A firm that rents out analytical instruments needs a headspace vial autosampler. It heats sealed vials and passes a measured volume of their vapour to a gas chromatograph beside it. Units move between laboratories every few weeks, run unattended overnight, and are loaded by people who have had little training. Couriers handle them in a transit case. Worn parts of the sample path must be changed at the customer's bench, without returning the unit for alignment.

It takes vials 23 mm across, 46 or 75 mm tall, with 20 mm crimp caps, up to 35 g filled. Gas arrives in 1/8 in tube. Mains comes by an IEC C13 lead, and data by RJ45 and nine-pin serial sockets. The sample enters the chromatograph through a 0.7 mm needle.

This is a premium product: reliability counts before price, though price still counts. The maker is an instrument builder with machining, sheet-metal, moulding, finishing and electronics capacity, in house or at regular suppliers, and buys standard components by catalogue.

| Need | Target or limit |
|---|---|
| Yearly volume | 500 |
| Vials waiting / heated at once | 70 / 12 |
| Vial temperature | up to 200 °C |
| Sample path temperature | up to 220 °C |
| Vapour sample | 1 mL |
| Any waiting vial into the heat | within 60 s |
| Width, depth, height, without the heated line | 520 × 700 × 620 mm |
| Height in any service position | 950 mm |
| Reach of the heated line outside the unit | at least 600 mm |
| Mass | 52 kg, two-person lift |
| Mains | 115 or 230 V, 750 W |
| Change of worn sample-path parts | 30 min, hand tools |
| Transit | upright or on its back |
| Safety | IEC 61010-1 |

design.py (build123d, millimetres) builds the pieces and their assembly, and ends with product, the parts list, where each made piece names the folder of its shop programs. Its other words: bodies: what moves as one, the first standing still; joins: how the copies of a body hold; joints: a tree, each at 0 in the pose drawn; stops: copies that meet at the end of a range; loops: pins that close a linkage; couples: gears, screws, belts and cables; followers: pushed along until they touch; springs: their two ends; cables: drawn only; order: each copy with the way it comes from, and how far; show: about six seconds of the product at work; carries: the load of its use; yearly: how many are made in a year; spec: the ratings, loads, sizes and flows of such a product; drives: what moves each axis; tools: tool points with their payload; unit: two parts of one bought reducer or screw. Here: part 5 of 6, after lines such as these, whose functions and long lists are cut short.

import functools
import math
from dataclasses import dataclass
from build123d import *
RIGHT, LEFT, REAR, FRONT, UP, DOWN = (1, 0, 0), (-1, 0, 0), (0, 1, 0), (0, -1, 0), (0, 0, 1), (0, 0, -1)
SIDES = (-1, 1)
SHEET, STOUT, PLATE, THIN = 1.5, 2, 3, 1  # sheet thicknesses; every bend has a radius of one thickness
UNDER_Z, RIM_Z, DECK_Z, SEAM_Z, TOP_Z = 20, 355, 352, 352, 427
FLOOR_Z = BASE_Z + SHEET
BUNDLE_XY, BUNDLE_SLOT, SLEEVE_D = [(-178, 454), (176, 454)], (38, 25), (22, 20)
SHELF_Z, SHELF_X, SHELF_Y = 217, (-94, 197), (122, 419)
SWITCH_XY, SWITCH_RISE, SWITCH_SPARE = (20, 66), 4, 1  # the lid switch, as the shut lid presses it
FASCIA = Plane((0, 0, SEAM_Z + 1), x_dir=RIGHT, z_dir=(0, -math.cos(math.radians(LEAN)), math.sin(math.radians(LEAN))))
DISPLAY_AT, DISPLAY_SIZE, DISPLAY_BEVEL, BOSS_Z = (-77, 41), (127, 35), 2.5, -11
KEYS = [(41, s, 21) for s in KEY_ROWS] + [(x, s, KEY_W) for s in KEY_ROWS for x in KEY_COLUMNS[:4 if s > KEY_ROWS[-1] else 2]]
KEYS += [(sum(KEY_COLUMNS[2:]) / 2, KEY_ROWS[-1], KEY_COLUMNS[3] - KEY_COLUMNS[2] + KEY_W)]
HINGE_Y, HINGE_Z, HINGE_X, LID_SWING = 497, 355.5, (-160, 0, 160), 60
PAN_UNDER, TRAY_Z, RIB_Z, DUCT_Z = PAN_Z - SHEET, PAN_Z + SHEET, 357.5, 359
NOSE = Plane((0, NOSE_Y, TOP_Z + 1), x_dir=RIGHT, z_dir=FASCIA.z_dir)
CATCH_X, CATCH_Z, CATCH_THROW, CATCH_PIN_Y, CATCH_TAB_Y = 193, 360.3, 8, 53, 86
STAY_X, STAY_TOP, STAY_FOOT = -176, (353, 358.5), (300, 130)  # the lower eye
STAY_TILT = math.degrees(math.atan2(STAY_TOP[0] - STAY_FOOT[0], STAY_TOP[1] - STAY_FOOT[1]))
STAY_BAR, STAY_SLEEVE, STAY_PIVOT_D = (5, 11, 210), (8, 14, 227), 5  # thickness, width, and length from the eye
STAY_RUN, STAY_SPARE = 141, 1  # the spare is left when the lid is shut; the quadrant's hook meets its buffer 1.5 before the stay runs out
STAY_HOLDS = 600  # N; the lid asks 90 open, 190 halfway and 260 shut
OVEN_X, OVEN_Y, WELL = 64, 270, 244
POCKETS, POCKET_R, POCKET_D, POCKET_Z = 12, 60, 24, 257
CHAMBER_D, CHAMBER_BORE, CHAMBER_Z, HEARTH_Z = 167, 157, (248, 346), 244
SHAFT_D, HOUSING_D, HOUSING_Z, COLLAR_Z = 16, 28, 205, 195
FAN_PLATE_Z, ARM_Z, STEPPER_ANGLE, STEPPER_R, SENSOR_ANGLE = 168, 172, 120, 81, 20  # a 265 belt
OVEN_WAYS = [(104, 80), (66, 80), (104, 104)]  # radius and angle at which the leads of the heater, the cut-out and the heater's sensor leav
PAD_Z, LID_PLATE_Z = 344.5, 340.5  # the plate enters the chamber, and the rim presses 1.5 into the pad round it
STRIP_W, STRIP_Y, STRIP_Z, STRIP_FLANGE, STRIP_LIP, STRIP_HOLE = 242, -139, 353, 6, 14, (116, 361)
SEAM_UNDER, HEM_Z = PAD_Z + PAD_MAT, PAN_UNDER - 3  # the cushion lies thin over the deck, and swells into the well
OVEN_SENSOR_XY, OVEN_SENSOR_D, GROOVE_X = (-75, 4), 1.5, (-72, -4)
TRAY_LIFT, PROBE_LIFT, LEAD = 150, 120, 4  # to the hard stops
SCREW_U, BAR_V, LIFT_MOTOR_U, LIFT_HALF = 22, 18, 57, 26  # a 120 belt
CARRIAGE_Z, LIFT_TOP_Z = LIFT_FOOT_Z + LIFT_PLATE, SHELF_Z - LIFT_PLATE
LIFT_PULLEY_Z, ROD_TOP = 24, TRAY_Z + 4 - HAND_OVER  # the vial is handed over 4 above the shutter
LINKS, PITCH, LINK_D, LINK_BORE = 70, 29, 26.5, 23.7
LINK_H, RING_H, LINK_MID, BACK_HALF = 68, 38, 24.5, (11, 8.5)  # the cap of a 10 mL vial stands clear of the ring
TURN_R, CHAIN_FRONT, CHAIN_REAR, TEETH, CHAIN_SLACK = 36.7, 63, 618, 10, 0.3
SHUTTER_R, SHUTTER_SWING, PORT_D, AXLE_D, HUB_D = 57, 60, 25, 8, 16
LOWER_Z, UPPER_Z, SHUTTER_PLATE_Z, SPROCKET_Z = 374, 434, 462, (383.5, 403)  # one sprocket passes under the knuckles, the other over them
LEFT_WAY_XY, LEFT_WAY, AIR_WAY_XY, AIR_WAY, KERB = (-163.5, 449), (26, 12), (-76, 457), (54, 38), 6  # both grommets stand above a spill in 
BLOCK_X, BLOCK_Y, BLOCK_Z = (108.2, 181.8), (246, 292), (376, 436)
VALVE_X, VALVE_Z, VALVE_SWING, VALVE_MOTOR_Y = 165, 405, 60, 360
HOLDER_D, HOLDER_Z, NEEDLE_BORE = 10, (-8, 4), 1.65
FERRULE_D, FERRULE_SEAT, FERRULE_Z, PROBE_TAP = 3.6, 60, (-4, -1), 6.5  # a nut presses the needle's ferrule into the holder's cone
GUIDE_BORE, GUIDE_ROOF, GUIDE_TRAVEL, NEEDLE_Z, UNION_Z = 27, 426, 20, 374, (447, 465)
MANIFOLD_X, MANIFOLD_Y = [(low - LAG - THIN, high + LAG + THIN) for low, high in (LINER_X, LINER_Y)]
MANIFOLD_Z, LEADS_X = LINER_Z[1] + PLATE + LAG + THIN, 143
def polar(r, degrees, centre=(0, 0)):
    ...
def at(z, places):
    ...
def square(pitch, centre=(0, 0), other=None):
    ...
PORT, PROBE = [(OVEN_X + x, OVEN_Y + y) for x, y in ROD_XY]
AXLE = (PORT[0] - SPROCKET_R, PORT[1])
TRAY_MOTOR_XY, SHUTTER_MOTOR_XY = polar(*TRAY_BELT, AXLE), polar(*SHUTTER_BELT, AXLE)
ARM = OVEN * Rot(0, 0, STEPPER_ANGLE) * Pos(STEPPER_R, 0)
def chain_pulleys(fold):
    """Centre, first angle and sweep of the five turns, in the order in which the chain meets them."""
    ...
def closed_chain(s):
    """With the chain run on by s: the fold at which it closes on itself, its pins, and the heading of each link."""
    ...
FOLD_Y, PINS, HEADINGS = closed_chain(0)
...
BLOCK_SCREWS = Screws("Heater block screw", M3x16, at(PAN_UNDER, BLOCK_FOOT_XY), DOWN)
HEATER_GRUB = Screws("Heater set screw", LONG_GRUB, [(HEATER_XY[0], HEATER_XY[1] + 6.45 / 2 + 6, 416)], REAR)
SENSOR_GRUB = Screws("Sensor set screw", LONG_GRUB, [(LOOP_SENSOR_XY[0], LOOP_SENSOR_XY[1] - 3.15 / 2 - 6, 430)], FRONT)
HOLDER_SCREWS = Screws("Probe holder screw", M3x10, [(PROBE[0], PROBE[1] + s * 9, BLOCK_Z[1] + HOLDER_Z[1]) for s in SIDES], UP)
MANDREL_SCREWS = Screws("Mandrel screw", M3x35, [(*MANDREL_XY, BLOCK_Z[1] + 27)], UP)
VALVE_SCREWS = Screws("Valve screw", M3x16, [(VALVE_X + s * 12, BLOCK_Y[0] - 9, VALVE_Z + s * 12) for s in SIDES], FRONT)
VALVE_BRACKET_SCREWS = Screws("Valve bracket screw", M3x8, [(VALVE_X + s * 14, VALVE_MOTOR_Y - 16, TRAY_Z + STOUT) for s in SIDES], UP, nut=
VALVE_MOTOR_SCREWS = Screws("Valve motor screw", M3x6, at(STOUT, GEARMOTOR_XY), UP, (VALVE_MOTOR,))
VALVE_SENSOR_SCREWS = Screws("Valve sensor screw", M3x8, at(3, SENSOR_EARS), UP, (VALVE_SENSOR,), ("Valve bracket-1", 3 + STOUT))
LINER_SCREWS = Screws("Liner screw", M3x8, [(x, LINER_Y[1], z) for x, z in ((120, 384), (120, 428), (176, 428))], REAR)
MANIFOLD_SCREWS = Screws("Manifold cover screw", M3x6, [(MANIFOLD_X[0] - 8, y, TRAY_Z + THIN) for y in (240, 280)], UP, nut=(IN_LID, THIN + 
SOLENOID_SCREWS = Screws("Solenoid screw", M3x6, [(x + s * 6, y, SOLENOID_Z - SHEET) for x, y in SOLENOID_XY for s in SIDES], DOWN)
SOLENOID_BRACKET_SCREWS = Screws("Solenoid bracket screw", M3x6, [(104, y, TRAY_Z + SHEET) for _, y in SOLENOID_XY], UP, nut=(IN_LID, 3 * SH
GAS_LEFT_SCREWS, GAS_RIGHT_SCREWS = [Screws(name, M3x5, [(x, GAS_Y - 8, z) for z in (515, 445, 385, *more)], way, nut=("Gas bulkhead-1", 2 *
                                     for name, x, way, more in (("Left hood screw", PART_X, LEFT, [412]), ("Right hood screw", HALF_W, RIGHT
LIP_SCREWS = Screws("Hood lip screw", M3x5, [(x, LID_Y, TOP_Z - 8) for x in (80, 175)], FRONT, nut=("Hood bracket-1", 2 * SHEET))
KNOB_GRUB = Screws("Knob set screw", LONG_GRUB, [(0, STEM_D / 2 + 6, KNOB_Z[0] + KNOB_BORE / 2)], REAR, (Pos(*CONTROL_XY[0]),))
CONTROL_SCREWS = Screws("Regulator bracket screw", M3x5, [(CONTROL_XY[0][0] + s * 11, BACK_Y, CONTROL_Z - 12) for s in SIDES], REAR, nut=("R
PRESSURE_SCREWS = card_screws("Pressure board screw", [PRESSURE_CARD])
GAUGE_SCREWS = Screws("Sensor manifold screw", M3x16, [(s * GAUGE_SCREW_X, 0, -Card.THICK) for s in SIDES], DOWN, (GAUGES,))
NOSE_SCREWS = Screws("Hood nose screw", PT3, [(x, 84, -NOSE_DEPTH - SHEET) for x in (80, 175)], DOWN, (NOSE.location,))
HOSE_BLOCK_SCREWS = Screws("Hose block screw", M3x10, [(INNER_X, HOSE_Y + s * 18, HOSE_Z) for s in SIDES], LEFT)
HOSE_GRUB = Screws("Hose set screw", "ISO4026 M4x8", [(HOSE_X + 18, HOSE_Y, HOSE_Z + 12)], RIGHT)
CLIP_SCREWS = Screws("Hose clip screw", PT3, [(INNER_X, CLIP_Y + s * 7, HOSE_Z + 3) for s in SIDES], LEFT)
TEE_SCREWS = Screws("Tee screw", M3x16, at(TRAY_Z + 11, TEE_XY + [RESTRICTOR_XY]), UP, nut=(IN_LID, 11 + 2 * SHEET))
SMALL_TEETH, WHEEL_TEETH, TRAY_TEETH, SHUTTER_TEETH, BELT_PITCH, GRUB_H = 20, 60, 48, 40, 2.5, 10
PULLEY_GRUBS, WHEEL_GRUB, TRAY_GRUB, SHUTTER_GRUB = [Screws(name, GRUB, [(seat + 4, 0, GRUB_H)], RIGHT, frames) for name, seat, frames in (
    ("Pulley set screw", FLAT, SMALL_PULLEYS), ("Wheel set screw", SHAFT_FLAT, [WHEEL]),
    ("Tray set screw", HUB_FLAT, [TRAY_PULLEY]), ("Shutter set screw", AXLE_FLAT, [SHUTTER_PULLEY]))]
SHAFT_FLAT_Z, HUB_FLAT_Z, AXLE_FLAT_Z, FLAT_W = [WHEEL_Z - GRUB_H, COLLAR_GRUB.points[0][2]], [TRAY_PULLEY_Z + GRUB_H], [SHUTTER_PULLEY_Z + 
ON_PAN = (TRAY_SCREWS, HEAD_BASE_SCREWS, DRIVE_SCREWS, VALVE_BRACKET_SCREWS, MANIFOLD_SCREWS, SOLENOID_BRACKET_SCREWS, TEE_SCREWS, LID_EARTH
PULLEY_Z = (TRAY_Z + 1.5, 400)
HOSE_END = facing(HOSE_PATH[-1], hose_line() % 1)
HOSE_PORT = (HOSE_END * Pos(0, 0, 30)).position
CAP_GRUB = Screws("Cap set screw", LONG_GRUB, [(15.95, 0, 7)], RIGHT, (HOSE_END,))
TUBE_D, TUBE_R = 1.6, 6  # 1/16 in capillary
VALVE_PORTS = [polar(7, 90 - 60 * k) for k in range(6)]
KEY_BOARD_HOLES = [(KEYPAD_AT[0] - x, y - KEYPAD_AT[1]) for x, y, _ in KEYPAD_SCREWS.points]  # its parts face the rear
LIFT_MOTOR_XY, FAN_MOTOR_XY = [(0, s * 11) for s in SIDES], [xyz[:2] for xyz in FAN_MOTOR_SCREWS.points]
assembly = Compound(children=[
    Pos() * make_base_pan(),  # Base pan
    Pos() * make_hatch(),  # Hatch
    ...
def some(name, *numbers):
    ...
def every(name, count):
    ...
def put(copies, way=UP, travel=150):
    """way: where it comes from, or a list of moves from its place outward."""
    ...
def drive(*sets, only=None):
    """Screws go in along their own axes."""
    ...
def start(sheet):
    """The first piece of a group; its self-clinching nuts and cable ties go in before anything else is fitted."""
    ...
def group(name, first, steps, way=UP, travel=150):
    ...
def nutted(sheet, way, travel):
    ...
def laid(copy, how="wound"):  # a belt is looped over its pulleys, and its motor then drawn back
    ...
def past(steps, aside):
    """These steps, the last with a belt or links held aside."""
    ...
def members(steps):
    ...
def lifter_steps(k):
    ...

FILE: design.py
OVEN_STEPS = group("oven", "Shelf", [
    *group("housing", "Bearing housing", put("Shaft bush-1", DOWN, 20) + put("Shaft bush-2", UP, 20), DOWN, 60), *drive(HOUSING_SCREWS),
    *put(every("Fan post", 3) + every("Arm post", 2) + ["Anchor post-1"] + every("Cable bush", 3), DOWN, 20), *drive(FAN_POST_SCREWS, ARM_POST_SCREWS),
    *lifter_steps(0), *lifter_steps(1), *drive(LIFTER_SCREWS),
    *put(every("Deck post", 2) + every("Ledge post", 2) + every("Oven post", 4), UP, 40), *drive(DECK_POST_SCREWS, CASE_POST_SCREWS),
    *put(every("Ceramic sleeve", 2) + every("Chamber spacer", 3)), *put("Floor insulation-1"), *put("Floor insulation-2"),
    *group("chamber base", "Chamber base", put("Thermal cut-out", DOWN, 20) + drive(CUT_OUT_SCREWS, only=[0, 1])), *put("Thrust washer-1"),
    *group("carousel", "Carousel shaft", put("Carousel", UP, 20) + drive(CAROUSEL_SCREWS), UP, 180), *put("Thrust washer-2", DOWN, 200),
    *group("collar", "Shaft collar", put("Sensor disc", DOWN, 10) + drive(DISC_SCREWS), DOWN, 200), *drive(COLLAR_GRUB),
    *put(some("Sensor spacer", 1, 2), DOWN, 200), *put("Slot sensor-5", (*polar(1, SENSOR_ANGLE), 0), 110), *drive(CAROUSEL_SENSOR_SCREWS),
    *put("Carousel wheel", DOWN, 180), *drive(WHEEL_GRUB),
    *group("stepper", "Stepper arm", put(["Stepper motor-1", "Stepper shaft-1"], DOWN, 40) + drive(STEPPER_SCREWS) + put("Small pulley-5", UP, 30) + drive(PULLEY_GRUBS, only=[4]), DOWN, 180),
    *drive(ARM_SCREWS), *laid("Carousel belt-1"), *put("Belt spring", DOWN), *drive(SPRING_SCREWS),  # each belt goes on while its shaft has a free end
    *group("fan motor", "Fan plate", put(["Fan motor-1", "Fan shaft-1"], DOWN, 150) + drive(FAN_MOTOR_SCREWS), DOWN, 280), *drive(FAN_PLATE_SCREWS),
    *group("impeller", "Impeller hub", put("Impeller", UP, 20) + drive(IMPELLER_SCREWS), UP, 80), *drive(FAN_GRUB),
    *put("Fan screen", UP, 30), *drive(SCREEN_SCREWS), *put("Chamber"), *drive(CHAMBER_SCREWS), *put("Band heater"), *drive(BAND_SCREWS),
    *[step for copy in every("Wall insulation", 8) for step in put(copy)], *put("Oven enclosure"), *drive(CASE_SCREWS),
    *nutted("Oven leg-1", DOWN, 30), *nutted("Oven leg-2", DOWN, 30), *put("Earth lug-2", UP, 10), *drive(SHELF_SCREWS, OVEN_EARTH_SCREW),
    *nutted("Oven brace", LEFT, 30), *drive(BRACE_SCREWS)], UP, 200)

DRIVE_STEPS = group("drive unit", "Lower bracket", [
    *put("Hub bush-1", UP, 20), *put(every("Drive post", 4), UP, 20), *drive(LOWER_SCREWS),
    *group("sprockets", "Sprocket hub", put("Sprocket-1", DOWN, 20) + drive(LOWER_SPROCKET_SCREWS) + put("Sprocket-2", UP, 40) + drive(UPPER_SPROCKET_SCREWS)
           + put("Tray pulley", UP, 30) + drive(TRAY_GRUB), UP, 70), *laid("Tray belt-1"),
    *past(group("upper bracket", "Upper bracket", put("Hub bush-2", DOWN, 20) + put("Loom bush", UP, 10) + put(["Gearmotor-1", "Gearmotor shaft-1"], UP, 40) + drive(TRAY_MOTOR_SCREWS)
                + put("Small pulley-6", DOWN, 20) + drive(PULLEY_GRUBS, only=[5]), UP, 40), {"Tray belt-1": (0, 0, -8)}), *drive(UPPER_SCREWS),
    *group("shutter", "Shutter axle", put("Shutter", DOWN, 10), DOWN, 120), *put("Shutter pulley", UP, 50), *drive(SHUTTER_GRUB), *put("Clip ring-6", LEFT, 12),
    *put(every("Shutter spacer", 3), UP, 80), *laid("Shutter belt-1"),
    *past(group("shutter motor", "Shutter bracket", put("Axle bush", UP, 20) + put(["Stepper motor-2", "Stepper shaft-2"], UP, 40) + drive(SHUTTER_MOTOR_SCREWS)
                + put("Small pulley-7", DOWN, 20) + drive(PULLEY_GRUBS, only=[6]), UP, 80), {"Shutter belt-1": (0, 0, -6.3)}), *drive(SHUTTER_PLATE_SCREWS),
    *put("Clip ring-7", LEFT, 15), *put("Shutter disc", UP, 50), *drive(SHUTTER_DISC_SCREWS), *put("Slot sensor-6", (*polar(1, 240), 0), 20), *drive(SHUTTER_SENSOR_SCREWS)], UP, 100)


def chain_length(name, links, way):
    """Links that are pinned together on the bench, over an anvil; each lies on the knuckle of the one before."""
    mark = put("Home mark", RIGHT, 10) if 1 in links else []
    return group(name, f"Vial link-{links[0]}", [step for k in links[1:] for step in put(f"Vial link-{k}", UP, 80)] + put(some("Link pin", *links[1:]), UP, 50) + mark, way, 80)


CHAIN_STEPS = [
    *put(f"Vial link-{LINKS - 1}", UP, 80), *chain_length("chain", range(LINKS - 2, 3, -1), UP), *put("Vial link-3", UP, 80),
    *past(chain_length("closing links", (2, 1, LINKS), [(4.3, 0, 0), (0, 0, 80)]), {"Vial link-3": (0, 6, 0), f"Vial link-{LINKS - 1}": (0, -6, 0)}),
    *put(some("Link pin", 2, 3, LINKS - 2, LINKS - 1), UP, 50), *nutted("Chain guide", UP, 70), *drive(GUIDE_RAIL_SCREWS), *nutted("Chain keeper", UP, 40), *drive(KEEPER_SCREWS)]

HOSE_STEPS = group("transfer line", "Hose block", [
    *put("Transfer line", UP, 40), *drive(HOSE_GRUB), *put("Hose cap", tuple(Plane(HOSE_END).z_dir), 35), *drive(CAP_GRUB), *put("Transfer needle", tuple(Plane(HOSE_END).z_dir), 20)], RIGHT, 30)

HEAD_STEPS = group("sampling head", "Heater block", [
    *put("Guide spring", DOWN, 50), *put("Needle guide", DOWN, 40), *put(["Valve body-1", "Valve rotor-1"], FRONT, 110), *drive(VALVE_SCREWS),
    *group("probe", "Probe holder", group("needle", "Probe needle", put("Probe ferrule", UP, 30), UP, 70) + put("Probe nut", UP, 25) + put("Probe union", UP, 10), UP, 70), *drive(HOLDER_SCREWS),
    *put(["Cartridge heater-1", "Loop sensor-1"], UP, 50), *drive(HEATER_GRUB, SENSOR_GRUB), *put("Loop cut-out", FRONT, 20), *drive(CUT_OUT_SCREWS, only=[2, 3]),
    *put("Loop mandrel", UP, 20), *drive(MANDREL_SCREWS), *put("Sample loop", UP, 40), *laid("Probe tube-1", "threaded")], UP, 80)  # the tube is sprung into its two ports

GAUGE_STEPS = group("pressure board", "Pressure board", [
    *put(every("Pressure sensor", 2) + every("Manifold spacer", 2), FRONT, 20),
    *group("sensor manifold", "Sensor manifold", put(every("Sensor seal", 2), REAR, 10) + put(every("Tube connector", 2), FRONT, 10), FRONT, 20), *drive(GAUGE_SCREWS)], FRONT, 20)

LAGGINGS = [f"{side} lagging-1" for side in ("Left", "Right", "Front", "Rear")]
CATCH_BRACKETS = ["Left catch bracket-1", "Right catch bracket-1"]
COUPLING = ["Coupling-1", "Coupling disc-1", "Valve hub-1"]
LID_STEPS = group("lid", "Lid pan", [
    *nutted("Stiffener", DOWN, 20), *put(["Air duct-1", "Pad strip-1", *every("Lid socket", 2), *CATCH_BRACKETS], DOWN, 20),
    *put("Hot label-2", DOWN, 10), *put(every("Catch collar", 2), DOWN, 20), *put(every("Catch spring", 2), DOWN, 20), *put(every("Catch bolt", 2), FRONT, 50),
    *put("Catch pin-1", LEFT, 30), *put("Catch pin-2", RIGHT, 30), *put("Catch button-1", LEFT, 20), *put("Catch button-2", RIGHT, 20),
    *put("Shutter bush", UP, 10), *nutted("Tray", UP, 20), *drive(TRAY_SCREWS),
    *group("pneumatics base", "Pneumatics base", put("Toggle box", UP, 70) + put(every("Gas toggle", 2), UP, 70) + put(some("Panel nut", 6, 7), DOWN, 40)
           + put(every("Light eye", 2), RIGHT, 30) + drive(EYE_SCREWS) + put("Hose clip", RIGHT, 20) + drive(CLIP_SCREWS), UP, 80),
    *put("Earth lug-1", UP, 70), *drive(HEAD_BASE_SCREWS, LID_EARTH_SCREW), *put("Bundle grommet-3", DOWN, 20), *put(["Tray grommet-1", "Air grommet-1"], UP, 70),
    *group("gas panel", "Gas bulkhead", put(every("Standoff", 32)[28:], REAR, 20) + GAUGE_STEPS + drive(PRESSURE_SCREWS)
           + put(every("Gas union", 5), REAR, 20) + put(every("Panel nut", 5), FRONT, 20), REAR, 170), *drive(GAS_LEFT_SCREWS, GAS_RIGHT_SCREWS, only=[2, 3]),
    *put(every("Pulley post", 5) + every("Island post", 2), UP, 70), *drive(PULLEY_POST_SCREWS, REAR_POST_SCREWS),
    *put("Stay bracket", DOWN, 30), *put("Quadrant", DOWN, 30), *drive(STAY_EAR_SCREWS, QUADRANT_SCREWS), *put(every("Stay bracket nut", 2), DOWN, 15),
    *put(every("Chain pulley", 5), UP, 70), *put(every("Clip ring", 5), LEFT, 14), *put(every("Drive foot", 3), UP, 70), *DRIVE_STEPS, *drive(DRIVE_SCREWS), *CHAIN_STEPS,
    *put(every("Block spacer", 3), UP, 70), *put("Floor lagging", UP, 70),
    *HOSE_STEPS, *drive(HOSE_BLOCK_SCREWS), *HEAD_STEPS, *drive(BLOCK_SCREWS),
    *group("pad", "Pad filling", put("Pad wadding", DOWN, 20) + put("Pad cloth", DOWN, 40), [(0, STRIP_LIP + 1, 0), (0, 0, -40)]),
    *put(["Tray port bush-1", "Probe port bush-1"] + every("Plate spacer", 2), DOWN, 50),
    *group("oven lid", "Oven lid plate", put("Oven sensor", DOWN, 20) + put("Sensor cover", DOWN, 10) + drive(SENSOR_COVER_SCREWS), DOWN, 30), *drive(LID_PLATE_SCREWS),
    *group("liner", "Manifold liner", put("Liner roof", UP, 10), UP, 120), *drive(LINER_SCREWS),
    *group("manifold cover", "Manifold cover", [step for copy in ["Manifold insulation-1", *LAGGINGS] for step in put(copy, DOWN, 130)], UP, 130), *drive(MANIFOLD_SCREWS),
    *group("valve motor", "Valve bracket", put(["Gearmotor-2", "Gearmotor shaft-2"], REAR, 30) + drive(VALVE_MOTOR_SCREWS) + put(COUPLING, FRONT, 20) + put("Flag pin", UP, 30)
           + put("Slot sensor-7", UP, 30) + drive(VALVE_SENSOR_SCREWS), [(0, 16, 0), (0, 0, 130)]), *put("Coupling pin", UP, 30), *drive(VALVE_BRACKET_SCREWS),
    *group("solenoids", "Solenoid bracket", put(every("Solenoid valve", 2), UP, 10) + drive(SOLENOID_SCREWS), UP, 80), *drive(SOLENOID_BRACKET_SCREWS),
    *put(every("Tee", 3) + ["Restrictor-1"], UP, 80), *drive(TEE_SCREWS),
    *group("regulators", "Regulator bracket", put(["Flow controller-1", "Pressure regulator-1"], DOWN, 40) + put(every("Regulator nut", 2), UP, 40), UP, 100), *drive(CONTROL_SCREWS),
    *put(every("Island cover", 2), UP, 30), *drive(ISLAND_SCREWS), *put("Drive cover", UP, 90), *drive(COVER_SCREWS),
    *group("hood", "Hood", nutted("Hood bracket", DOWN, 30) + put("Hood nose", tuple(NOSE.z_dir), 30) + drive(NOSE_SCREWS), UP, 130),
    *drive(GAS_LEFT_SCREWS, GAS_RIGHT_SCREWS, LIP_SCREWS, only=[0, 1]), *put("Knob", UP, 20), *drive(KNOB_GRUB)], UP, 220)

INWARD, PILLS = tuple(-FASCIA.z_dir), every("Contact pill", len(KEYS))
THROUGH_SLOT = [(0, 0, -30), (-60, 0, 0)]
ORDER = [
    *start("Base pan"), *put(every("Standoff", 8) + every("Transformer stud", 4) + ["Earth stud-1"], DOWN, 12), *put(every("Foot", 4), DOWN, 10), *drive(FOOT_SCREWS),
    *put("Earth lug-4", UP, 15), *put("Earth nut", UP, 10),  # the inlet's earth goes on first, and nothing else goes on its stud
    *put(["Transformer-1", "Power supply-1", "Line filter-1", "Heater relay-1", *every("Earth lug", 9)[4:], "Power board-1", "Network board-1"], UP, 30),
    *group("stay post", "Stay post", put("Stay pin", LEFT, 20) + put("Stay nut", RIGHT, 20), UP, 30),
    *put(every("Transformer nut", 4), UP, 10), *drive(SUPPLY_SCREWS, FILTER_SCREWS, RELAY_SCREWS, EARTH_SCREWS, STAY_POST_SCREWS, BASE_CARD_SCREWS),
    *OVEN_STEPS, *drive(LEG_SCREWS), *put("Hatch", DOWN, 10), *drive(HATCH_SCREWS), *put("Vial", UP, 100),
    *group("rear", "Rear panel", put(every("Standoff", 28)[20:], REAR, 20) + put(every("Heater board", 2), FRONT, 20) + drive(HEAT_CARD_SCREWS) + put("Mains inlet", REAR, 50) + drive(INLET_SCREWS)
           + put("Earth lug-3", FRONT, 10) + drive(REAR_EARTH_SCREW) + nutted("Drip shield", FRONT, 30) + drive(SHIELD_SCREWS)
           + group("rail", "Rear rail", nutted("Deck ledge", FRONT, 20) + put(every("Cooling fan", 2) + every("Bundle grommet", 2), DOWN, 30) + drive(FAN_SCREWS)
                   + put(every("Cooling fan nut", 8), DOWN, 12), FRONT, 30)
           + drive(RAIL_SCREWS), REAR, 170), *drive(REAR_SCREWS),
    *put(["Stay sleeve-1", "Stay bar-1"], LEFT, 30), *put("Clip ring-8", REAR, 14),
    *group("deck", "Deck", put("Well wall-1", DOWN, 20) + put("Well wall-2", DOWN, 20) + put("Lid buffer", DOWN, 10) + put(["Lid switch-1", "Switch plunger-1"], DOWN, 20) + put("Panel nut-8", UP, 20) + put("Hot label-1", UP, 10), UP, 30),
    *drive(DECK_SCREWS, LEDGE_SCREW), *nutted("Right side", RIGHT, 30), *drive(SIDE_REAR_SCREWS, SIDE_FOOT_SCREWS, only=[2, 3]), *put(every("Lid post", 2), UP, 10),
    *LID_STEPS, *[step for k in (1, 2, 3) for step in put([f"Fixed hinge leaf-{k}", f"Lid hinge leaf-{k}"], [(0, 20, 0), (0, 0, -30), (0, 150, 0)])],
    *drive(HINGE_FOOT_SCREWS, HINGE_LID_SCREWS),  # tightened with a gauge bar through the tray port and a pocket

    *[step for copies in (every("Lid post washer", 2), LID_POST_SCREWS.copies) for step in put(copies, [(0, 0, -30), (0, -80, 0)])],  # from below, while the shut lid's sockets hold the posts
    *group("front", "Front bulkhead", put(every("Standoff", 20)[8:] + some("Bundle grommet", 4, 5, 6), REAR, 20) + put(every("Stud grommet", 4), FRONT, 10)
           + put(["Processor board-1", "Stepper board-1", "Motor board-1"], FRONT, 20) + drive(FRONT_CARD_SCREWS)
           + group("plinth", "Plinth", put("Power lamp", REAR, 50), FRONT, 50) + drive(PLINTH_SCREWS)
           + group("fascia", "Fascia", put("Display", INWARD, 50) + drive(DISPLAY_SCREWS) + group("key mat", "Key mat", put(PILLS, INWARD, 5), INWARD, 50) + put("Key board", INWARD, 50) + drive(KEYPAD_SCREWS)
                   + nutted("Fascia bracket-1", INWARD, 50) + nutted("Fascia bracket-2", INWARD, 50) + drive(FASCIA_SCREWS), FRONT, 50) + drive(FASCIA_EAR_SCREWS), FRONT, 40),
    *drive(BULKHEAD_SCREWS, DECK_EDGE_SCREWS, RIGHT_FRONT_SCREWS),
    *put("Stay washer", [(0, 22, 0), *THROUGH_SLOT]), *put("Stay pivot", [(25, 0, 0), (0, 0, -2), (0, 22, 0), (-25, 0, 0), *THROUGH_SLOT]), *put("Stay clip", [(0, 22, 0), *THROUGH_SLOT]),  # the stay is pinned on run out, with the lid open
    *nutted("Left side", LEFT, 30), *drive(SIDE_REAR_SCREWS, SIDE_FOOT_SCREWS, LEFT_FRONT_SCREWS, only=[0, 1]),
    *group("front panel", "Front panel", put(every("Ball stud", 4), REAR, 20), FRONT, 50)]


def small_pulley_on(shaft, k):
    return [shaft, f"Small pulley-{k}", f"Pulley set screw-{k}"]


MOVING = {
    "carousel": ["Carousel-1", "Carousel shaft-1", "Shaft collar-1", "Sensor disc-1", "Fan screen-1", "Carousel wheel-1", "Thrust washer-2"]
    + [c for s in (CAROUSEL_SCREWS, SCREEN_SCREWS, DISC_SCREWS, COLLAR_GRUB, WHEEL_GRUB) for c in s.copies],
    "carousel motor": small_pulley_on("Stepper shaft-1", 5),
    "fan": ["Fan shaft-1", "Impeller-1", "Impeller hub-1"] + IMPELLER_SCREWS.copies + FAN_GRUB.copies,
    "sprockets": ["Sprocket hub-1", "Tray pulley-1", *every("Sprocket", 2)] + LOWER_SPROCKET_SCREWS.copies + UPPER_SPROCKET_SCREWS.copies + TRAY_GRUB.copies,
    "tray motor": small_pulley_on("Gearmotor shaft-1", 6),
    "shutter": ["Shutter-1", "Shutter axle-1", "Shutter disc-1", "Shutter pulley-1", *some("Clip ring", 6, 7)] + SHUTTER_DISC_SCREWS.copies + SHUTTER_GRUB.copies,
    "shutter motor": small_pulley_on("Stepper shaft-2", 7),
    "valve rotor": ["Valve rotor-1", *COUPLING, "Gearmotor shaft-2", "Flag pin-1", "Coupling pin-1"],
    "needle guide": ["Needle guide-1"], "vial": ["Vial-1"], "stay bar": ["Stay bar-1"], "stay sleeve": ["Stay sleeve-1"], "switch plunger": ["Switch plunger-1"],
    **{f"chain pulley {k}": [f"Chain pulley-{k}"] for k in range(1, 6)},
    **{f"link {k}": [f"Vial link-{k}", f"Link pin-{k}"] for k in range(1, LINKS + 1)},
    **{f"{side} catch": [f"Catch {part}-{k}" for part in ("bolt", "collar", "pin", "button")] for k, side in ((1, "left"), (2, "right"))}}
MOVING["link 1"].append("Home mark-1")
LIFTS = [(1, "tray", PORT, TRAY_LIFT), (2, "probe", PROBE, PROBE_LIFT)]
for k, name, _, _ in LIFTS:
    MOVING[f"{name} carriage"] = [f"{part}-{k}" for part in ("Carriage", "Lift rod", "Lead nut", "Rod screw")] + some("Carriage bush", 2 * k - 1, 2 * k) + some("Nut screw", 2 * k - 1, 2 * k)
    MOVING[f"{name} lift screw"] = small_pulley_on(f"Lead screw-{k}", 2 * k - 1) + some("Bearing inner ring", 2 * k - 1, 2 * k)
    MOVING[f"{name} lift motor"] = small_pulley_on(f"Lift motor shaft-{k}", 2 * k)
ON_LID = [c for c in members(LID_STEPS) if not any(c in body for body in MOVING.values())] + every("Lid hinge leaf", 3) + HINGE_LID_SCREWS.copies + ["Stay pivot-1", "Stay washer-1", "Stay clip-1"]


def hinge(name, on, moves, place, axis=UP, **more):
    return {"name": name, "type": "hinge", "on": on, "moves": moves, "at": list(place), "axis": list(axis), **more}


def slide(name, on, moves, place, axis, stroke, back=0, **more):
    return {**hinge(name, on, moves, place, axis, range=[-back, stroke], **more), "type": "slide"}


def made(material, finish, *names):
    return {name: {"folder": name.lower().replace(" ", "_"), "material": material, "finish": finish} for name in names}


def bought(what, finish=None, grams=None, **more):
    return {"bought": what, **({"finish": finish} if finish else {}), **({"grams": grams} if grams else {}), **more}


def threads(points, way, depth, d=3, pitch=0.5, male=False):
    return [{"male": male, "d": d, "pitch": pitch, "from": list(p), "to": [a + depth * b for a, b in zip(p, way)]} for p in points]


def unit(what, **parts):
    return {name.replace("_", " "): {**part, "bought": what} for name, part in parts.items()}


def pulley(teeth, bore, grams):
    return bought(f"toothed pulley T2.5, {teeth} teeth, bore {bore}", "aluminium", grams, material="aluminium 6061-T6", threads=threads([(bore / 2, 0, GRUB_H)], RIGHT, 4))


PAINT, STEEL, BRIGHT, BLACK = "#d3d4cf paint", "stainless steel", "aluminium", "black plastic"
PIECES = {
    **made("steel DC01", PAINT, "Base pan", "Front bulkhead", "Rear panel", "Left side", "Right side", "Rear rail", "Deck ledge", "Deck", "Well wall", "Hatch", "Lid pan", "Stiffener", "Lid socket", "Air duct",
           "Left catch bracket", "Right catch bracket", "Pad strip", "Tray", "Pneumatics base", "Hood", "Hood bracket", "Gas bulkhead", "Toggle box"),
    **made("steel DC01", "zinc steel", "Oven leg", "Oven brace", "Drip shield", "Shelf", "Stay post", "Fascia bracket", "Sensor strip", "Regulator bracket", "Valve bracket", "Solenoid bracket"),
    **made("steel DC01", "black paint", "Upper bracket"),
    **made("stainless steel 304", STEEL, "Stay bracket", "Quadrant", "Chain guide", "Chain keeper", "Sprocket", "Oven enclosure", "Fan screen", "Sensor disc", "Shutter disc", "Shutter", "Shutter axle", "Manifold cover"),
    **made("stainless steel 316", STEEL, "Probe tube"),  # deactivated after bending, like the rest of the sample's path
    **made("stainless steel 303", STEEL, "Bearing housing", "Carousel shaft", "Guide bar", "Lift rod", "Catch bolt", "Catch collar", "Pulley post", "Chamber spacer", "Sensor spacer", "Plate spacer", "Oven post", "Probe holder"),
    **made("stainless steel 304", STEEL, "Catch spring", "Guide spring"),
    **made("aluminium 6061-T6", BRIGHT, "Carousel", "Chamber", "Chamber base", "Oven lid plate", "Deck post", "Ledge post", "Fan post", "Arm post", "Anchor post", "Island post", "Drive post", "Drive foot", "Shutter spacer",
           "Fan plate", "Stepper arm", "Lower bracket", "Shutter bracket", "Shaft collar", "Impeller hub", "Lifter foot", "Lifter head", "Carriage", "Stroke stop", "Heater block", "Loop mandrel", "Liner roof", "Catch button",
           "Sensor manifold", "Manifold spacer"),
    **made("aluminium 6063-T6", BRIGHT, "Manifold liner"),
    **made("aluminium 6061-T6", "black anodised", "Hose block", "Knob"),
    **made("aluminium 5052-H32", BRIGHT, "Impeller", "Sensor cover"),
    **made("phosphor bronze", "bronze", "Carriage bush", "Hub bush", "Axle bush", "Shutter bush", "Needle guide"),
    **made("stainless steel 303", STEEL, "Sprocket hub"),
    **made("PTFE", "white plastic", "Thrust washer"), **made("PTFE", "#b9793a plastic", "Tray port bush"), **made("PTFE", "#2b2b2b plastic", "Probe port bush"), **made("PTFE", "#c7ab7e plastic", "Hose cap"),
    **made("PPS-GF40", BLACK, "Vial link"),  # the vials come back hot
    **made("acetal (POM)", BLACK, "Chain pulley", "Hose clip"), **made("acetal (POM)", "white plastic", "Lid post"),
    **made("ABS V0", "#cdcfcd plastic", "Front panel"), **made("ABS V0", "#dcdcda plastic", "Fascia", "Hood nose"), **made("ABS V0", "#dedbd0 plastic", "Plinth"),
    **made("ABS", "#dcd8c8 plastic", "Drive cover", "Island cover"), **made("silicone", "#f2f0e6 plastic", "Key mat"),
    **made("felt", "#e8e4d8 felt", "Floor insulation", "Wall insulation", "Manifold insulation", "Pad filling", "Pad wadding",
           "Front lagging", "Rear lagging", "Left lagging", "Right lagging", "Floor lagging"),  # glass-fibre needle mat for 500 C, not wool
    **made("fabric", "#cfc8b4 fabric", "Pad cloth"),  # woven glass cloth
    **made("FR4", "green plastic", "Processor board", "Stepper board", "Motor board", "Heater board", "Power board", "Network board", "Pressure board", "Key board"),
    **{s.name: bought(s.size) for s in SCREWS},
    BLOCK_SCREWS.name: bought(BLOCK_SCREWS.size, STEEL, material="stainless steel 304"),  # they pass a third of the heat that plain steel would
    "Standoff": bought("STANDOFF M3x8"), "Small clinch nut": bought("CLINCH M3"), "Large clinch nut": bought("CLINCH M4"), "Transformer stud": bought("STUD M4x10"),
    "Earth stud": bought("STUD M4x10"), "Earth nut": bought("ISO10511 M4"), "Cooling fan nut": bought("ISO10511 M3"),
    "Lid post washer": bought("heavy washer DIN 7349, 4.3 x 12 x 1.6", "zinc steel", 1.2), "Lid buffer": bought("FOOT 10x3"),
    **{name: bought(f"push-mount cable tie 4.6 x {length}, heat-stabilised, for a {TIE_HOLE} hole in {grip} sheet", BLACK, 0.8, material="PA6")
       for name, length, grip in (("Cable tie", 100, SHEET), ("Plate tie", 100, PLATE), ("Loom tie", 150, PLATE))},
    "Adhesive tie": bought("cable tie 4.6 x 100 on a self-adhesive pad 19 x 19", BLACK, 1.2, material="PA6"),
    "Home mark": bought("self-adhesive aluminium foil label 14 x 8, silicone adhesive, 260 C", BRIGHT, 0.02, material="aluminium 1050-H14"),
    "Hot label": bought("self-adhesive hot-surface warning triangle 30, aluminium foil, silicone adhesive, 260 C", "#f4c20d paint", 0.1, material="aluminium 1050-H14"),
    "Shaft bush": bought("dry-running bush 16 x 20 x 12, sintered bronze with graphite, oil-free, 350 C", "bronze", 9.5, material="sintered bronze"),
    "Transformer nut": bought("ISO10511 M4"), "Stay nut": bought("ISO7040 M6"), "Stay bracket nut": bought("ISO10511 M3"), "Stay washer": bought("ISO7089 M5"), "Stay clip": bought("DIN6799 4"),
    "Link pin": bought("coiled spring pin 2 x 14, light duty, stainless", STEEL, 0.2),
    "Flag pin": bought("coiled spring pin 2 x 26, stainless", STEEL, 0.5), "Coupling pin": bought("coiled spring pin 2 x 18, stainless", STEEL, 0.33),
    **unit("Oldham coupling 19, bores 5, cross-drilled stainless hubs, PEEK disc, 2 N m, 1.2 of offset",
           Coupling=bought("", STEEL, 20), Coupling_disc=bought("", "#b9a988 plastic", 2.6), Valve_hub=bought("", STEEL, 20)),
    "Ball stud": bought("screw-in ball stud 4.8 for plastics", "zinc steel", 3, threads=threads([(0, 0, 0)], DOWN, 11, 4.8, -1.6, True)),
    "Stud grommet": bought("rubber grommet for a 4.8 ball stud, 9 hole", "black rubber", 0.5, material="rubber"),
    "Contact pill": bought("conductive carbon pill 4 for silicone keys", "black rubber", 0.01, material="silicone"),
    **unit("plunger interlock switch, normally open, 30 V 3 A, panel mount", Lid_switch=bought("", BLACK, 12, threads=threads([(0, 0, 0)], UP, 9, 8, 0.75, True)), Switch_plunger=bought("", BLACK, 0.4)),
    "Catch pin": bought("ISO2338 3x20"), "Clip ring": bought("DIN6799 6"),
    "Regulator nut": bought("ISO4035 M10x0.75"), "Panel nut": bought("ISO4035 M8x0.75"), "Power lamp": bought("LED 3", "#20402a plastic"),
    "Bearing outer ring": bought("BEARING 625"), "Bearing inner ring": bought("BEARING 625"),
    "Foot": bought("screw-on instrument foot 34 x 21.5, hard rubber on a steel washer", "black rubber", 20),
    "Display": bought("graphic LCD module 240 x 64, blue, with negative supply and LED backlight, 5 V 0.6 W", "#1c1ce0 plastic", 110),
    "Transformer": bought("autotransformer 115/230 V, 400 VA, EI 96, with thermal fuse", "blackened steel", 3100),
    "Power supply": bought("enclosed power supply 24 V 350 W, 90 to 264 V", BRIGHT, 760, threads=threads([(x, y, FLOOR_Z) for x, y, _ in SUPPLY_SCREWS.points], UP, 6.5, 4, 0.7)),
    "Line filter": bought("mains filter 250 V 10 A", "zinc steel", 140), "Heater relay": bought("solid-state relay 240 V 10 A", BLACK, 90),
    "Earth lug": bought("ring terminal M4 with toothed washer", "brass", 0.45), "Mains inlet": bought("IEC C14 inlet module with switch, fuses and voltage selector, 250 V 10 A", BLACK, 70),
    "Cooling fan": bought("fan 60 x 25, 24 V 2 W", BLACK, 60),
    "Band heater": bought("mica band heater 167 x 60, 230 V 400 W, with Pt100 sensor", STEEL, 420, threads=threads([(-1.5, y, z) for _, y, z in BAND_SCREWS.points], LEFT, 4)),
    **{name: bought(f"ceramic thermal cut-out {trip} C, 250 V 10 A, manual reset", "white plastic", 10, material="ceramic") for name, trip in (("Thermal cut-out", 260), ("Loop cut-out", 270))},
    "Cartridge heater": bought("cartridge heater 6.5 x 40, 24 V 100 W", STEEL, 8), "Loop sensor": bought("Pt100 sensor 3 x 25, four-wire", STEEL, 2),
    "Oven sensor": bought("mineral-insulated Pt100 sensor 1.5 x 90, four-wire, bendable", STEEL, 1),
    "Ceramic sleeve": bought("steatite bush 9 x 14 with collar", "#e9e4d4 plastic", 15, material="ceramic"), "Block spacer": bought("steatite spacer 8 x 3.4 x 6.5", "#e9e4d4 plastic", 1, material="ceramic"),
    **{name: bought("oval rubber grommet for a {} x {} slot".format(*size) + more, "black rubber", 2, material="rubber")
       for name, size, more in (("Bundle grommet", BUNDLE_SLOT, ""), ("Tray grommet", LEFT_WAY, ", with a raised collar"), ("Air grommet", AIR_WAY, ", with a raised collar"))},
    **{name: bought(f"silicone cable bush for a {d} hole", "black rubber", 1, material="silicone") for name, d in (("Cable bush", 14), ("Loom bush", 18))},
    "Slot sensor": bought("slotted optical sensor 5 V", BLACK, 4), "Light eye": bought("reflective optical sensor 5 V", BLACK, 8),
    "Belt spring": bought("tension spring 0.6 x 5 x 32 with eyes", STEEL, 2),
    "Small pulley": pulley(SMALL_TEETH, 5, 6), "Carousel wheel": pulley(WHEEL_TEETH, SHAFT_D, 36), "Tray pulley": pulley(TRAY_TEETH, HUB_D, 23), "Shutter pulley": pulley(SHUTTER_TEETH, AXLE_D, 17),
    **{name + " belt": bought(f"toothed belt T2.5, 5 wide, {length} long", "black rubber", 2, material="rubber") for name, length in (("Lift", 120), ("Carousel", 265), ("Tray", 265), ("Shutter", 225))},
    **unit("stepper motor NEMA 17, 1.8 deg, 1 A, 0.25 N m", Stepper_motor=bought("", "blackened steel", 260, threads=threads(at(0, square(31)), DOWN, 5)), Stepper_shaft=bought("", STEEL, 7)),
    **unit("DC gear motor 37 mm with encoder and cross-drilled shaft, 24 V 6 W, 25 rpm, 1 N m", Gearmotor=bought("", "zinc steel", 220, threads=threads(at(0, GEARMOTOR_XY), DOWN, 6)), Gearmotor_shaft=bought("", STEEL, 6)),
    **unit("DC gear motor 28 mm with encoder, 24 V 12 W, 600 rpm, 0.12 N m", Lift_motor=bought("", "zinc steel", 170, threads=threads(at(0, LIFT_MOTOR_XY), DOWN, 6)), Lift_motor_shaft=bought("", STEEL, 6)),
    **unit("brushless oven fan motor with long shaft, 24 V 10 W, 2600 rpm", Fan_motor=bought("", "blackened steel", 420, threads=threads(at(0, FAN_MOTOR_XY), DOWN, 7)), Fan_shaft=bought("", STEEL, 25)),
    **unit("lead screw Tr8 x 4 with flanged nut", Lead_screw=bought("", STEEL, 62), Lead_nut=bought("", "brass", 12)),
    **unit("butt hinge 40 x 28, stainless", Fixed_hinge_leaf=bought("", STEEL, 11), Lid_hinge_leaf=bought("", STEEL, 7)),
    **unit(f"flat telescopic lid stay, stainless, bar {STAY_BAR[1]} x {STAY_BAR[0]}, stroke {STAY_RUN + STAY_SPARE}, with a ratchet that locks under {STAY_HOLDS} N and is tripped in the last 5 of its stroke",
           Stay_sleeve=bought("", STEEL, 110), Stay_bar=bought("", STEEL, 90)),
    "Stay pivot": bought(f"clevis pin {STAY_PIVOT_D} x 10 with clip groove, stainless", STEEL, 2.1),
    "Stay pin": bought("eye stud 8 x 10 with clip groove, M6, hardened steel", "zinc steel", 7.4, threads=threads([(0, 0, 0)], DOWN, 11, 6, 1, True)),
    **unit("six-port two-position valve 1/16 in, deactivated stainless 316, 300 C, with standoff", Valve_body=bought("", STEEL, 170), Valve_rotor=bought("", STEEL, 12)),
    "Probe needle": bought("side-port needle 1/16 in x 74, bore 0.5, deactivated stainless", STEEL, 1), "Probe union": bought("zero-dead-volume union 1/16 in, deactivated stainless", STEEL, 6),
    "Probe ferrule": bought("ferrule 1/16 in, stainless", STEEL, 0.2),
    "Probe nut": bought("male nut M6 for a 1/16 in ferrule, stainless", STEEL, 3, threads=threads([(0, 0, FERRULE_Z[1])], UP, HOLDER_Z[1] + 2 - FERRULE_Z[1], 6, 1, True)),
    "Pressure sensor": bought("board-mount pressure sensor 40PC100G, 0 to 7 bar, 5 V, with O-ring port", BLACK, 2), "Sensor seal": bought("ORING 3x1.5", material="rubber FKM"),
    "Tube connector": bought("male connector M6 with face seal, to 1/16 in tube with nut and ferrule", "brass", 5, threads=threads([(0, 0, 0)], DOWN, 5, 6, 1, True)),
    "Sample loop": bought("sample loop 1 mL, 1/16 in, deactivated stainless", STEEL, 12),
    "Solenoid valve": bought("miniature solenoid valve 2/2, 24 V 2 W", "blackened steel", 90, threads=threads([(s * 6, 0, 0) for s in SIDES], UP, 6)),
    **{name: bought(what, BRIGHT, 130, threads=threads([(0, 0, 0)], UP, 12, 10, 0.75, True)) for name, what in (
        ("Flow controller", "manual flow controller 0 to 100 mL/min, panel mount"), ("Pressure regulator", "pressure regulator 0 to 4 bar, panel mount, with slotted stem"))},

    "Gas toggle": bought("three-way toggle valve, panel mount", "chrome", 40, threads=threads([(0, 0, 0)], DOWN, 9, 8, 0.75, True)),
    "Gas union": bought("reducing bulkhead union, 1/8 in to 1/16 in tube", "brass", 22, threads=threads([(0, 0, 0)], UP, 14, 8, 0.75, True)),
    "Tee": bought("brass tee 1/16 in", "brass", 14), "Restrictor": bought("fixed capillary restrictor on a bobbin", STEEL, 8),
    "Transfer line": bought("heated transfer line with deactivated capillary, 850 from valve to needle, 24 V 50 W, with Pt100 sensor and thermal cut-out 270 C", "#8b8580 plastic", 380,
                            threads=threads([HOSE_PORT], -Plane(HOSE_END).z_dir, 14, 6, 1)),
    "Transfer needle": bought("transfer needle 0.7 x 0.4, deactivated stainless, with M6 nut and ferrule", STEEL, 5, threads=threads([(0, 0, 18)], UP, 12, 6, 1, True)),
    "Vial": bought("headspace vial 20 mL, 23 x 75, with 20 mm crimp cap, filled", "clear", 35, material="glass")}

PIECES["Probe tube"]["flexible"] = True

JOINS = [
    *[[c, sheet, "press"] for nuts in NUTS.values() for c, (sheet, _) in nuts.items()],  # nuts, studs and standoffs are self-clinching
    *[[c, "Base pan-1", "press"] for c in every("Transformer stud", 4) + ["Earth stud-1"] + every("Standoff", 8)], *[[c, "Front bulkhead-1", "press"] for c in every("Standoff", 20)[8:]],
    *[[c, "Rear panel-1", "press"] for c in every("Standoff", 28)[20:]], *[[c, "Gas bulkhead-1", "press"] for c in every("Standoff", 32)[28:]],
    ["Power lamp-1", "Plinth-1", "glue"], *[[c, "Bearing housing-1", "press"] for c in every("Shaft bush", 2)], ["Band heater-1", "Chamber-1", "clamp"],
    *[[f"Bearing outer ring-{n}", f"Lifter {'foot' if n % 2 else 'head'}-{(n + 1) // 2}", "press"] for n in range(1, 5)],
    *[[f"Bearing inner ring-{n}", f"Lead screw-{(n + 1) // 2}", "press"] for n in range(1, 5)],
    *[[f"Carriage bush-{n}", f"Carriage-{(n + 1) // 2}", "press"] for n in range(1, 5)],
    *[[c, "Lid pan-1", "weld"] for c in ["Stiffener-1", "Air duct-1", "Pad strip-1", *every("Lid socket", 2), *CATCH_BRACKETS]], ["Toggle box-1", "Pneumatics base-1", "weld"], ["Hood bracket-1", "Hood-1", "weld"],  # TIG stitches
    *[[c, "Deck-1", "weld"] for c in every("Well wall", 2)], ["Deck ledge-1", "Rear rail-1", "weld"], ["Liner roof-1", "Manifold liner-1", "weld"], ["Shutter-1", "Shutter axle-1", "weld"],  # TIG
    *[[c, "Key mat-1", "glue"] for c in PILLS], ["Oven sensor-1", "Oven lid plate-1", "glue"],  # silicone adhesive; ceramic cement
    *[[f"Ball stud-{k}", f"Stud grommet-{k}", "snap"] for k in range(1, 5)],
    ["Flag pin-1", "Coupling-1", "press"], ["Coupling pin-1", "Valve hub-1", "press"],
    *[[c, sheet, "glue" if name == "Adhesive tie" else "snap"] for name, ties in TIES.items() for c, (sheet, _) in ties.items()],
    ["Hot label-1", "Deck-1", "glue"], ["Hot label-2", IN_LID, "glue"],
    ["Home mark-1", "Vial link-1", "glue"], ["Lid buffer-1", "Deck-1", "glue"], *[[c, "Pressure board-1", "solder"] for c in every("Pressure sensor", 2)],
    *[[f"Catch pin-{k}", f"Catch {part}-{k}", "press"] for k in (1, 2) for part in ("bolt", "button")],
    ["Pad filling-1", "Lid pan-1", "glue"], *[[c, "Manifold cover-1", "glue"] for c in ["Manifold insulation-1", *LAGGINGS]],  # water glass
    ["Pad wadding-1", "Pad filling-1", "glue"], ["Pad cloth-1", "Pad wadding-1", "glue"],
    *[[c, sheet, "press"] for sheet, copies in {  # bushes and grommets are sprung in, with a lip on each side
        "Upper bracket-1": ["Loom bush-1"], "Shelf-1": every("Cable bush", 3), "Front bulkhead-1": some("Bundle grommet", 4, 5, 6) + every("Stud grommet", 4),
        "Rear rail-1": every("Bundle grommet", 2), IN_LID: ["Bundle grommet-3", "Tray grommet-1", "Air grommet-1"]}.items() for c in copies],
    ["Hub bush-1", "Lower bracket-1", "press"], ["Hub bush-2", "Upper bracket-1", "press"], ["Axle bush-1", "Shutter bracket-1", "press"], ["Shutter bush-1", IN_LID, "press"],
    *[[f"Link pin-{k}", f"Vial link-{k}", "press"] for k in range(1, LINKS + 1)],
    ["Probe ferrule-1", "Probe needle-1", "crimp"],  # swaged cold by its nut, so the needle keeps its coat and is changed with a spanner
    ["Probe union-1", "Probe needle-1", "crimp"], ["Probe tube-1", "Probe union-1", "crimp"], ["Probe tube-1", "Valve body-1", "crimp"],  # nuts and ferrules, which can be undone
    ["Sample loop-1", "Loop mandrel-1", "press"]]

# The chain is endless and runs on without limit, drawn by the sprockets' pockets and rolling its five pulleys.
SEAM = 39
HANGS_ON = {k: k - 1 if k <= SEAM else k % LINKS + 1 for k in range(2, LINKS + 1)}


def link_pin(k):
    return *PINS[k - 2 if k <= SEAM else k - 1], TRAY_Z + LINK_MID


def link_range(k):
    """Until the two tubes meet."""
    bent, most = (HEADINGS[k - 1] - HEADINGS[HANGS_ON[k] - 1] + 180) % 360 - 180, 2 * math.degrees(math.acos(LINK_D / PITCH)) - 0.5
    return [round(s * most - bent, 1) for s in SIDES]


def index_tray(places, steps=4):
    moves = []
    for n in range(1, places * steps + 1):
        whole, part = divmod(n, steps)
        headings = closed_chain(PITCH * part / steps)[2]
        turn = lambda k: headings[(k - 1 + whole) % LINKS] - HEADINGS[k - 1]
        bends = {f"link {k}": round((turn(k) - turn(on) + 180) % 360 - 180, 3) for k, on in HANGS_ON.items() if k not in (SEAM, SEAM + 1)}
        rolls = {f"chain pulley {k + 1}": round(math.copysign(math.degrees(PITCH * n / steps / (TURN_R - LINK_D / 2)), sweep)) for k, (_, _, sweep) in enumerate(chain_pulleys(FOLD_Y))}
        moves.append({"move": {"tray": 360 / TEETH * n / steps, **bends, **rolls}, "seconds": 0.1, "steady": True})
    return moves


JOINTS = [
    hinge("lid", "frame", "lid", (0, HINGE_Y, HINGE_Z), LEFT, range=[0, LID_SWING], after={"left catch": CATCH_THROW, "right catch": CATCH_THROW}, holds_by=["Stay bar-1", "Stay sleeve-1"]),
    hinge("stay swing", "lid", "stay bar", (STAY_X, *STAY_TOP), RIGHT), slide("stay", "stay bar", "stay sleeve", (STAY_X, *STAY_TOP), (0, *polar(-1, 90 - STAY_TILT)), STAY_RUN, STAY_SPARE),
    slide("lid switch", "frame", "switch plunger", (*SWITCH_XY, DECK_Z), UP, SWITCH_RISE, SWITCH_SPARE),
    *[slide(f"{side} catch", "lid", f"{side} catch", (s * CATCH_X, CATCH_PIN_Y, CATCH_Z), REAR, CATCH_THROW) for s, side in zip(SIDES, ("left", "right"))],
    hinge("tray", "lid", "sprockets", (*AXLE, SPROCKET_Z[0])), hinge("tray motor", "lid", "tray motor", (*TRAY_MOTOR_XY, UPPER_Z)),
    slide("chain", "lid", "link 1", (*PORT, TRAY_Z), REAR, 12 * PITCH),
    *[hinge(f"link {k}", f"link {HANGS_ON[k]}", f"link {k}", link_pin(k), limp=True, range=link_range(k)) for k in [*range(2, SEAM + 1), *range(LINKS, SEAM, -1)]],
    *[hinge(f"chain pulley {k + 1}", "lid", f"chain pulley {k + 1}", (*xy, PULLEY_Z[0])) for k, xy in enumerate(PULLEY_XY)],
    hinge("shutter", "lid", "shutter", (*AXLE, SHUTTER_PLATE_Z), range=[0, SHUTTER_SWING]), hinge("shutter motor", "lid", "shutter motor", (*SHUTTER_MOTOR_XY, SHUTTER_PLATE_Z)),
    hinge("carousel", "frame", "carousel", (OVEN_X, OVEN_Y, SHELF_Z)), hinge("carousel motor", "frame", "carousel motor", (ARM * Pos(0, 0, ARM_Z)).position),
    hinge("oven fan", "frame", "fan", (OVEN_X, OVEN_Y, FAN_PLATE_Z)),
    *[joint for k, name, (x, y), stroke in LIFTS for joint in (
        slide(f"{name} lifter", "frame", f"{name} carriage", (x, y, CARRIAGE_Z), UP, stroke, **({"after": {"shutter": SHUTTER_SWING}} if k == 1 else {})),  # an empty rod needs only half that swing
        hinge(f"{name} lift screw", "frame", f"{name} lift screw", (x, y - SCREW_U, CARRIAGE_Z)),
        hinge(f"{name} lift motor", "frame", f"{name} lift motor", (x, y - LIFT_MOTOR_U, CARRIAGE_Z)))],
    hinge("valve", "lid", "valve rotor", (VALVE_X, BLOCK_Y[1], VALVE_Z), REAR, range=[0, VALVE_SWING]),
    slide("needle guide", "lid", "needle guide", (*PROBE, BLOCK_Z[0]), UP, GUIDE_TRAVEL),
    slide("vial", "carousel", "vial", (*PORT, POCKET_Z), UP, ROD_TOP + TRAY_LIFT - POCKET_Z, lifts_off=True, after={"shutter": SHUTTER_SWING})]  # it lies loose in its pocket, and goes on into the chain


def cable(d, finish, *path):
    """Corner points, rounded to four diameters. They belong to the frame until a body is named among them."""
    body, corners, through = "frame", [], []
    for item in path:
        if isinstance(item, str):
            body = item
        else:
            corners.append((body, Vector(item)))
    for k, (body, here) in enumerate(corners):
        back, on = corners[max(k - 1, 0)][1] - here, corners[min(k + 1, len(corners) - 1)][1] - here
        room = [leg.length * (0.9 if last else 0.48) for leg, last in ((back, k == 1), (on, k == len(corners) - 2))]
        trim = min(4 * d * math.tan(math.radians(180 - back.get_angle(on)) / 2), *room) if all(room) else 0
        for leg, sign in [(leg, sign) for leg, sign in ((back, -1), (on, 1)) if leg.length][:2 if trim > 0.5 else 1]:
            through.append([body, [round(v, 1) for v in here + leg.normalized() * trim], [round(sign * v, 3) for v in leg.normalized()]])
    return {"d": d, "finish": finish, "through": through}


def loom(k, *points):
    """The k-th of sixteen cables that run side by side."""
    shift = [3.2 * (n % 4 - 1.5) for n in (k, k // 4, k + k // 4)]
    return [p if isinstance(p, str) else tuple(a + b for a, b in zip(p, shift)) for p in points]


def tied(ties, k, before=16, beyond=16):
    """The two ends of the straight on which the k-th of four cables passes a row of ties."""
    u, v = square(3.1)[k]
    return [tuple((tie * Pos(s, u, TIE_RISE + TIE_BORE / 2 + v)).position) for tie, s in ((ties[0], -before), (ties[-1], beyond))]


def upper_slot(k):
    return loom(k, (5, 13, 222), (5, 72, 222))


def lower_slot(k):
    return loom(k, (95, 13, 108), (95, 54, 108), (95, 54, 146), (95, 136, 146))


def left_bundle(k):
    (x, y), (u, v) = BUNDLE_XY[0], LEFT_WAY_XY
    abreast = lambda *points: [(p[0], p[1] + 3.2 * k - 3.2, p[2]) for p in points]
    return [*upper_slot(k), *tied(LEFT_TIES, k, 75, 55), *abreast((x, y, 260), (x + 4, y, 335)), "lid", *abreast((u - 2.5, v, 364), (u - 2.5, v, 391 + 3.2 * k)),
            *tied(TRAY_TIES, k, 24, 10), (-159.2 + 3.2 * k, 252, 386), *loom(k + 5, (*LOOM_XY, 392), (*LOOM_XY, 470))]


def right_bundle(k):
    return loom(k, (*BUNDLE_XY[1], 250), (*BUNDLE_XY[1], 335), "lid", (*BUNDLE_XY[1], 380), (*BUNDLE_XY[1], 440))


def front_to_right(k):
    x, z = RIGHT_TIES[0].position.X, SHELF_Z - TIE_RISE - LOOM_BORE / 2
    return upper_slot(k + 3) + loom(k, (60, 80, z), (x, 80, z), (x, 436, z)) + right_bundle(k)


def harness(a, m, b, n, *between):
    return cable(5, "grey plastic", *a.lead(m), *between, *b.lead(n)[::-1])


def wire(*path, d=3):
    return cable(d, "black plastic", *path)


def hot_wire(*path, d=2, colour="white"):
    """Nickel wire in glass-fibre braid, for 450 C: every lead that ends in the oven, the manifold or the transfer line."""
    return cable(d, colour + " glass-fibre fabric", *path)


def into_manifold(x, z):
    return [(LEADS_X + x, y, z) for y in (MANIFOLD_Y[1] + 24, BLOCK_Y[1])]


def oven_way(k):
    """From under the shelf, up its bush, to the band heater."""
    r, a = OVEN_WAYS[k]
    return [(*polar(r - inward, a, (OVEN_X, OVEN_Y)), z) for inward, z in ((0, 204), (0, 268), (9.5, 276))]


def twin(*path):
    return [cable(1.3, finish, *[(x + side * 1.25, y, z) for x, y, z in path]) for side, finish in zip(SIDES, ("red plastic", "black plastic"))]


def tube(*path):
    return cable(TUBE_D, STEEL, "lid", *path)


def valve_port(k, y):
    return [(VALVE_X + VALVE_PORTS[k][0], v, VALVE_Z + VALVE_PORTS[k][1]) for v in (BLOCK_Y[0] - 22, y)]


def to_gauge(name):
    return [tuple((GAUGES * Pos(GAUGE_X[name], 0, GAUGE_TOP + CONNECTOR_H + h)).position) for h in (20, 0)]


def from_lug(xy, way):
    """The first two points of the lead that is crimped to a lug on the base."""
    return [(xy[0], xy[1] + way * r, FLOOR_Z + 1.5) for r in (4.5, 14)]


def on_fascia(x, s):
    return [tuple(FASCIA.from_local_coords((x, s, BOSS_Z - Card.THICK))), tuple(FASCIA.from_local_coords((x, s - 12, BOSS_Z - 9)))]


# Rails
#   230 V AC, 3 A: inlet (two-pole switch, fuses), filter, then the wide-range supply, and the inlet's selector - the autotransformer's 115 or 230 V tap; its 230 V end - relay - cut-out - band heater (1.7 A).
#   Earth: inlet, to a stud of its own on the base; from five more lugs there to filter, supply, rear panel, oven shelf and lid. The other panels are bonded by their screws and clinch nuts, on lands kept free of paint.
#   24 V DC, 14 A: supply, power board (fuse 5 A), cooling fans and lid switch.
#   Drive rail, 24 V, 4 A: the power board's relay, then the six-core harness that runs from board to board with 5 V and the RS-485 bus. The relay drops when the lid opens or the stop key is pressed.
#   Oven rail, 24 V, 0.6 A: lid switch, the lower heater board's outputs. With the lid open, the oven's heater relay and fan are dead.
#   The heater boards' controllers run from the unswitched 24 V of the rear harness, so every zone is read with the lid open.
#   So do the motor board's controller, encoders and eyes, by a lead of their own (power board J11 to J14), so the tray's count outlasts the drive rail. After power-off the tray runs to its home mark.
#   5 V, 2 A: converter on the power board, for the processor, display, network and pressure boards; the drive and heater boards make their own 0.5 A.
#   Heater rail, 24 V, 7 A: supply, power board (fuse 10 A, then a 10 A relay whose coil the lid switch feeds), upper heater board; the loop's heater through its cut-out, the transfer line through its own.
# Drivers and inputs
#   Motor board, a DRV8871 and an encoder input each: tray lifter J3 and probe lifter J4 (0.8 A), tray J5 (0.15 A), valve J6 (0.5 A); lifter sensors J7 to J10; place-1 and vial eyes J11, J12; valve sensor J13.
#   Stepper board, two DRV8871 at 1 A each: carousel J3, shutter J4; their sensors J5, J6; vent and pressure solenoids J7, J8.
#   Upper heater board: loop heater J4, its Pt100 J6; transfer line J5, its Pt100 J7. Lower one: oven relay J4, oven fan J5, Pt100 in the oven's air J6, and in the band heater, as its limit, J7.
#   Power board: cooling fans J7, J8; lid switch J9; run line J10. Processor board: display J2, keys J3, lamp J4, run line J5, backlight J6. Pressure board: both gas sensors.
# The bundles to the lid are drawn taut; below the rail each hangs in a loop of 50, which the lid takes up
LIVE, NEUTRAL, EARTH = "brown plastic", "blue plastic", "green plastic"
CUT_OUT_IN = [(OVEN_X + CUT_OUT_XY[0], OVEN_Y + CUT_OUT_XY[1], z) for z in (204, HEARTH_Z - 10)]
LOOP_CUT_OUT_IN = [tuple((CUT_OUTS[1] * Pos(0, 0, h)).position) for h in (20, 10)]
OVEN_SENSOR_IN = [(OVEN_X + OVEN_SENSOR_XY[0], y, z) for y, z in ((420, HEM_Z + 1.5), (OVEN_Y + OVEN_SENSOR_XY[1], HEM_Z + 1.5), (OVEN_Y + OVEN_SENSOR_XY[1], PAD_Z + 10))]
SUPPLY_END = SUPPLY_XY[0] - SUPPLY_SIZE[0] / 2
beside = lambda points, x, y=0: [(p[0] + x, p[1] + y, p[2]) for p in points]
CABLES = [
    cable(2.5, LIVE, (-136, 460, 70), (-136, 440, 70), (-132, 420, 44), (-132, 397.5, 44)),
    cable(2.5, NEUTRAL, (-124, 460, 70), (-124, 440, 70), (-112, 420, 44), (-112, 397.5, 44)),
    cable(2.5, EARTH, *from_lug(EARTH_STUD_XY, 1), (INLET_AT[0], 446, 60), (INLET_AT[0], 460, 60)),
    cable(2.5, EARTH, *from_lug(BOND_XY["filter"], 1), (-152, 426, 40), (-142, 414, 36), (-142, 397.5, 36)),
    cable(2.5, EARTH, *from_lug(BOND_XY["supply"], -1)[:1], (-90, 402, 26), *tied(MAINS_TIES, 0, 96, 70)[::-1], (SUPPLY_END, 74, 32)),
    cable(2.5, EARTH, *from_lug(BOND_XY["lid"], 1), *tied(LEG_TIES, 0, 105, 30), (186, 426, 84), *right_bundle(12)[:-2], (171.2, 458.8, 392), (192, 442, 392), (192, 442, 371), (192, 428.5, 371)),
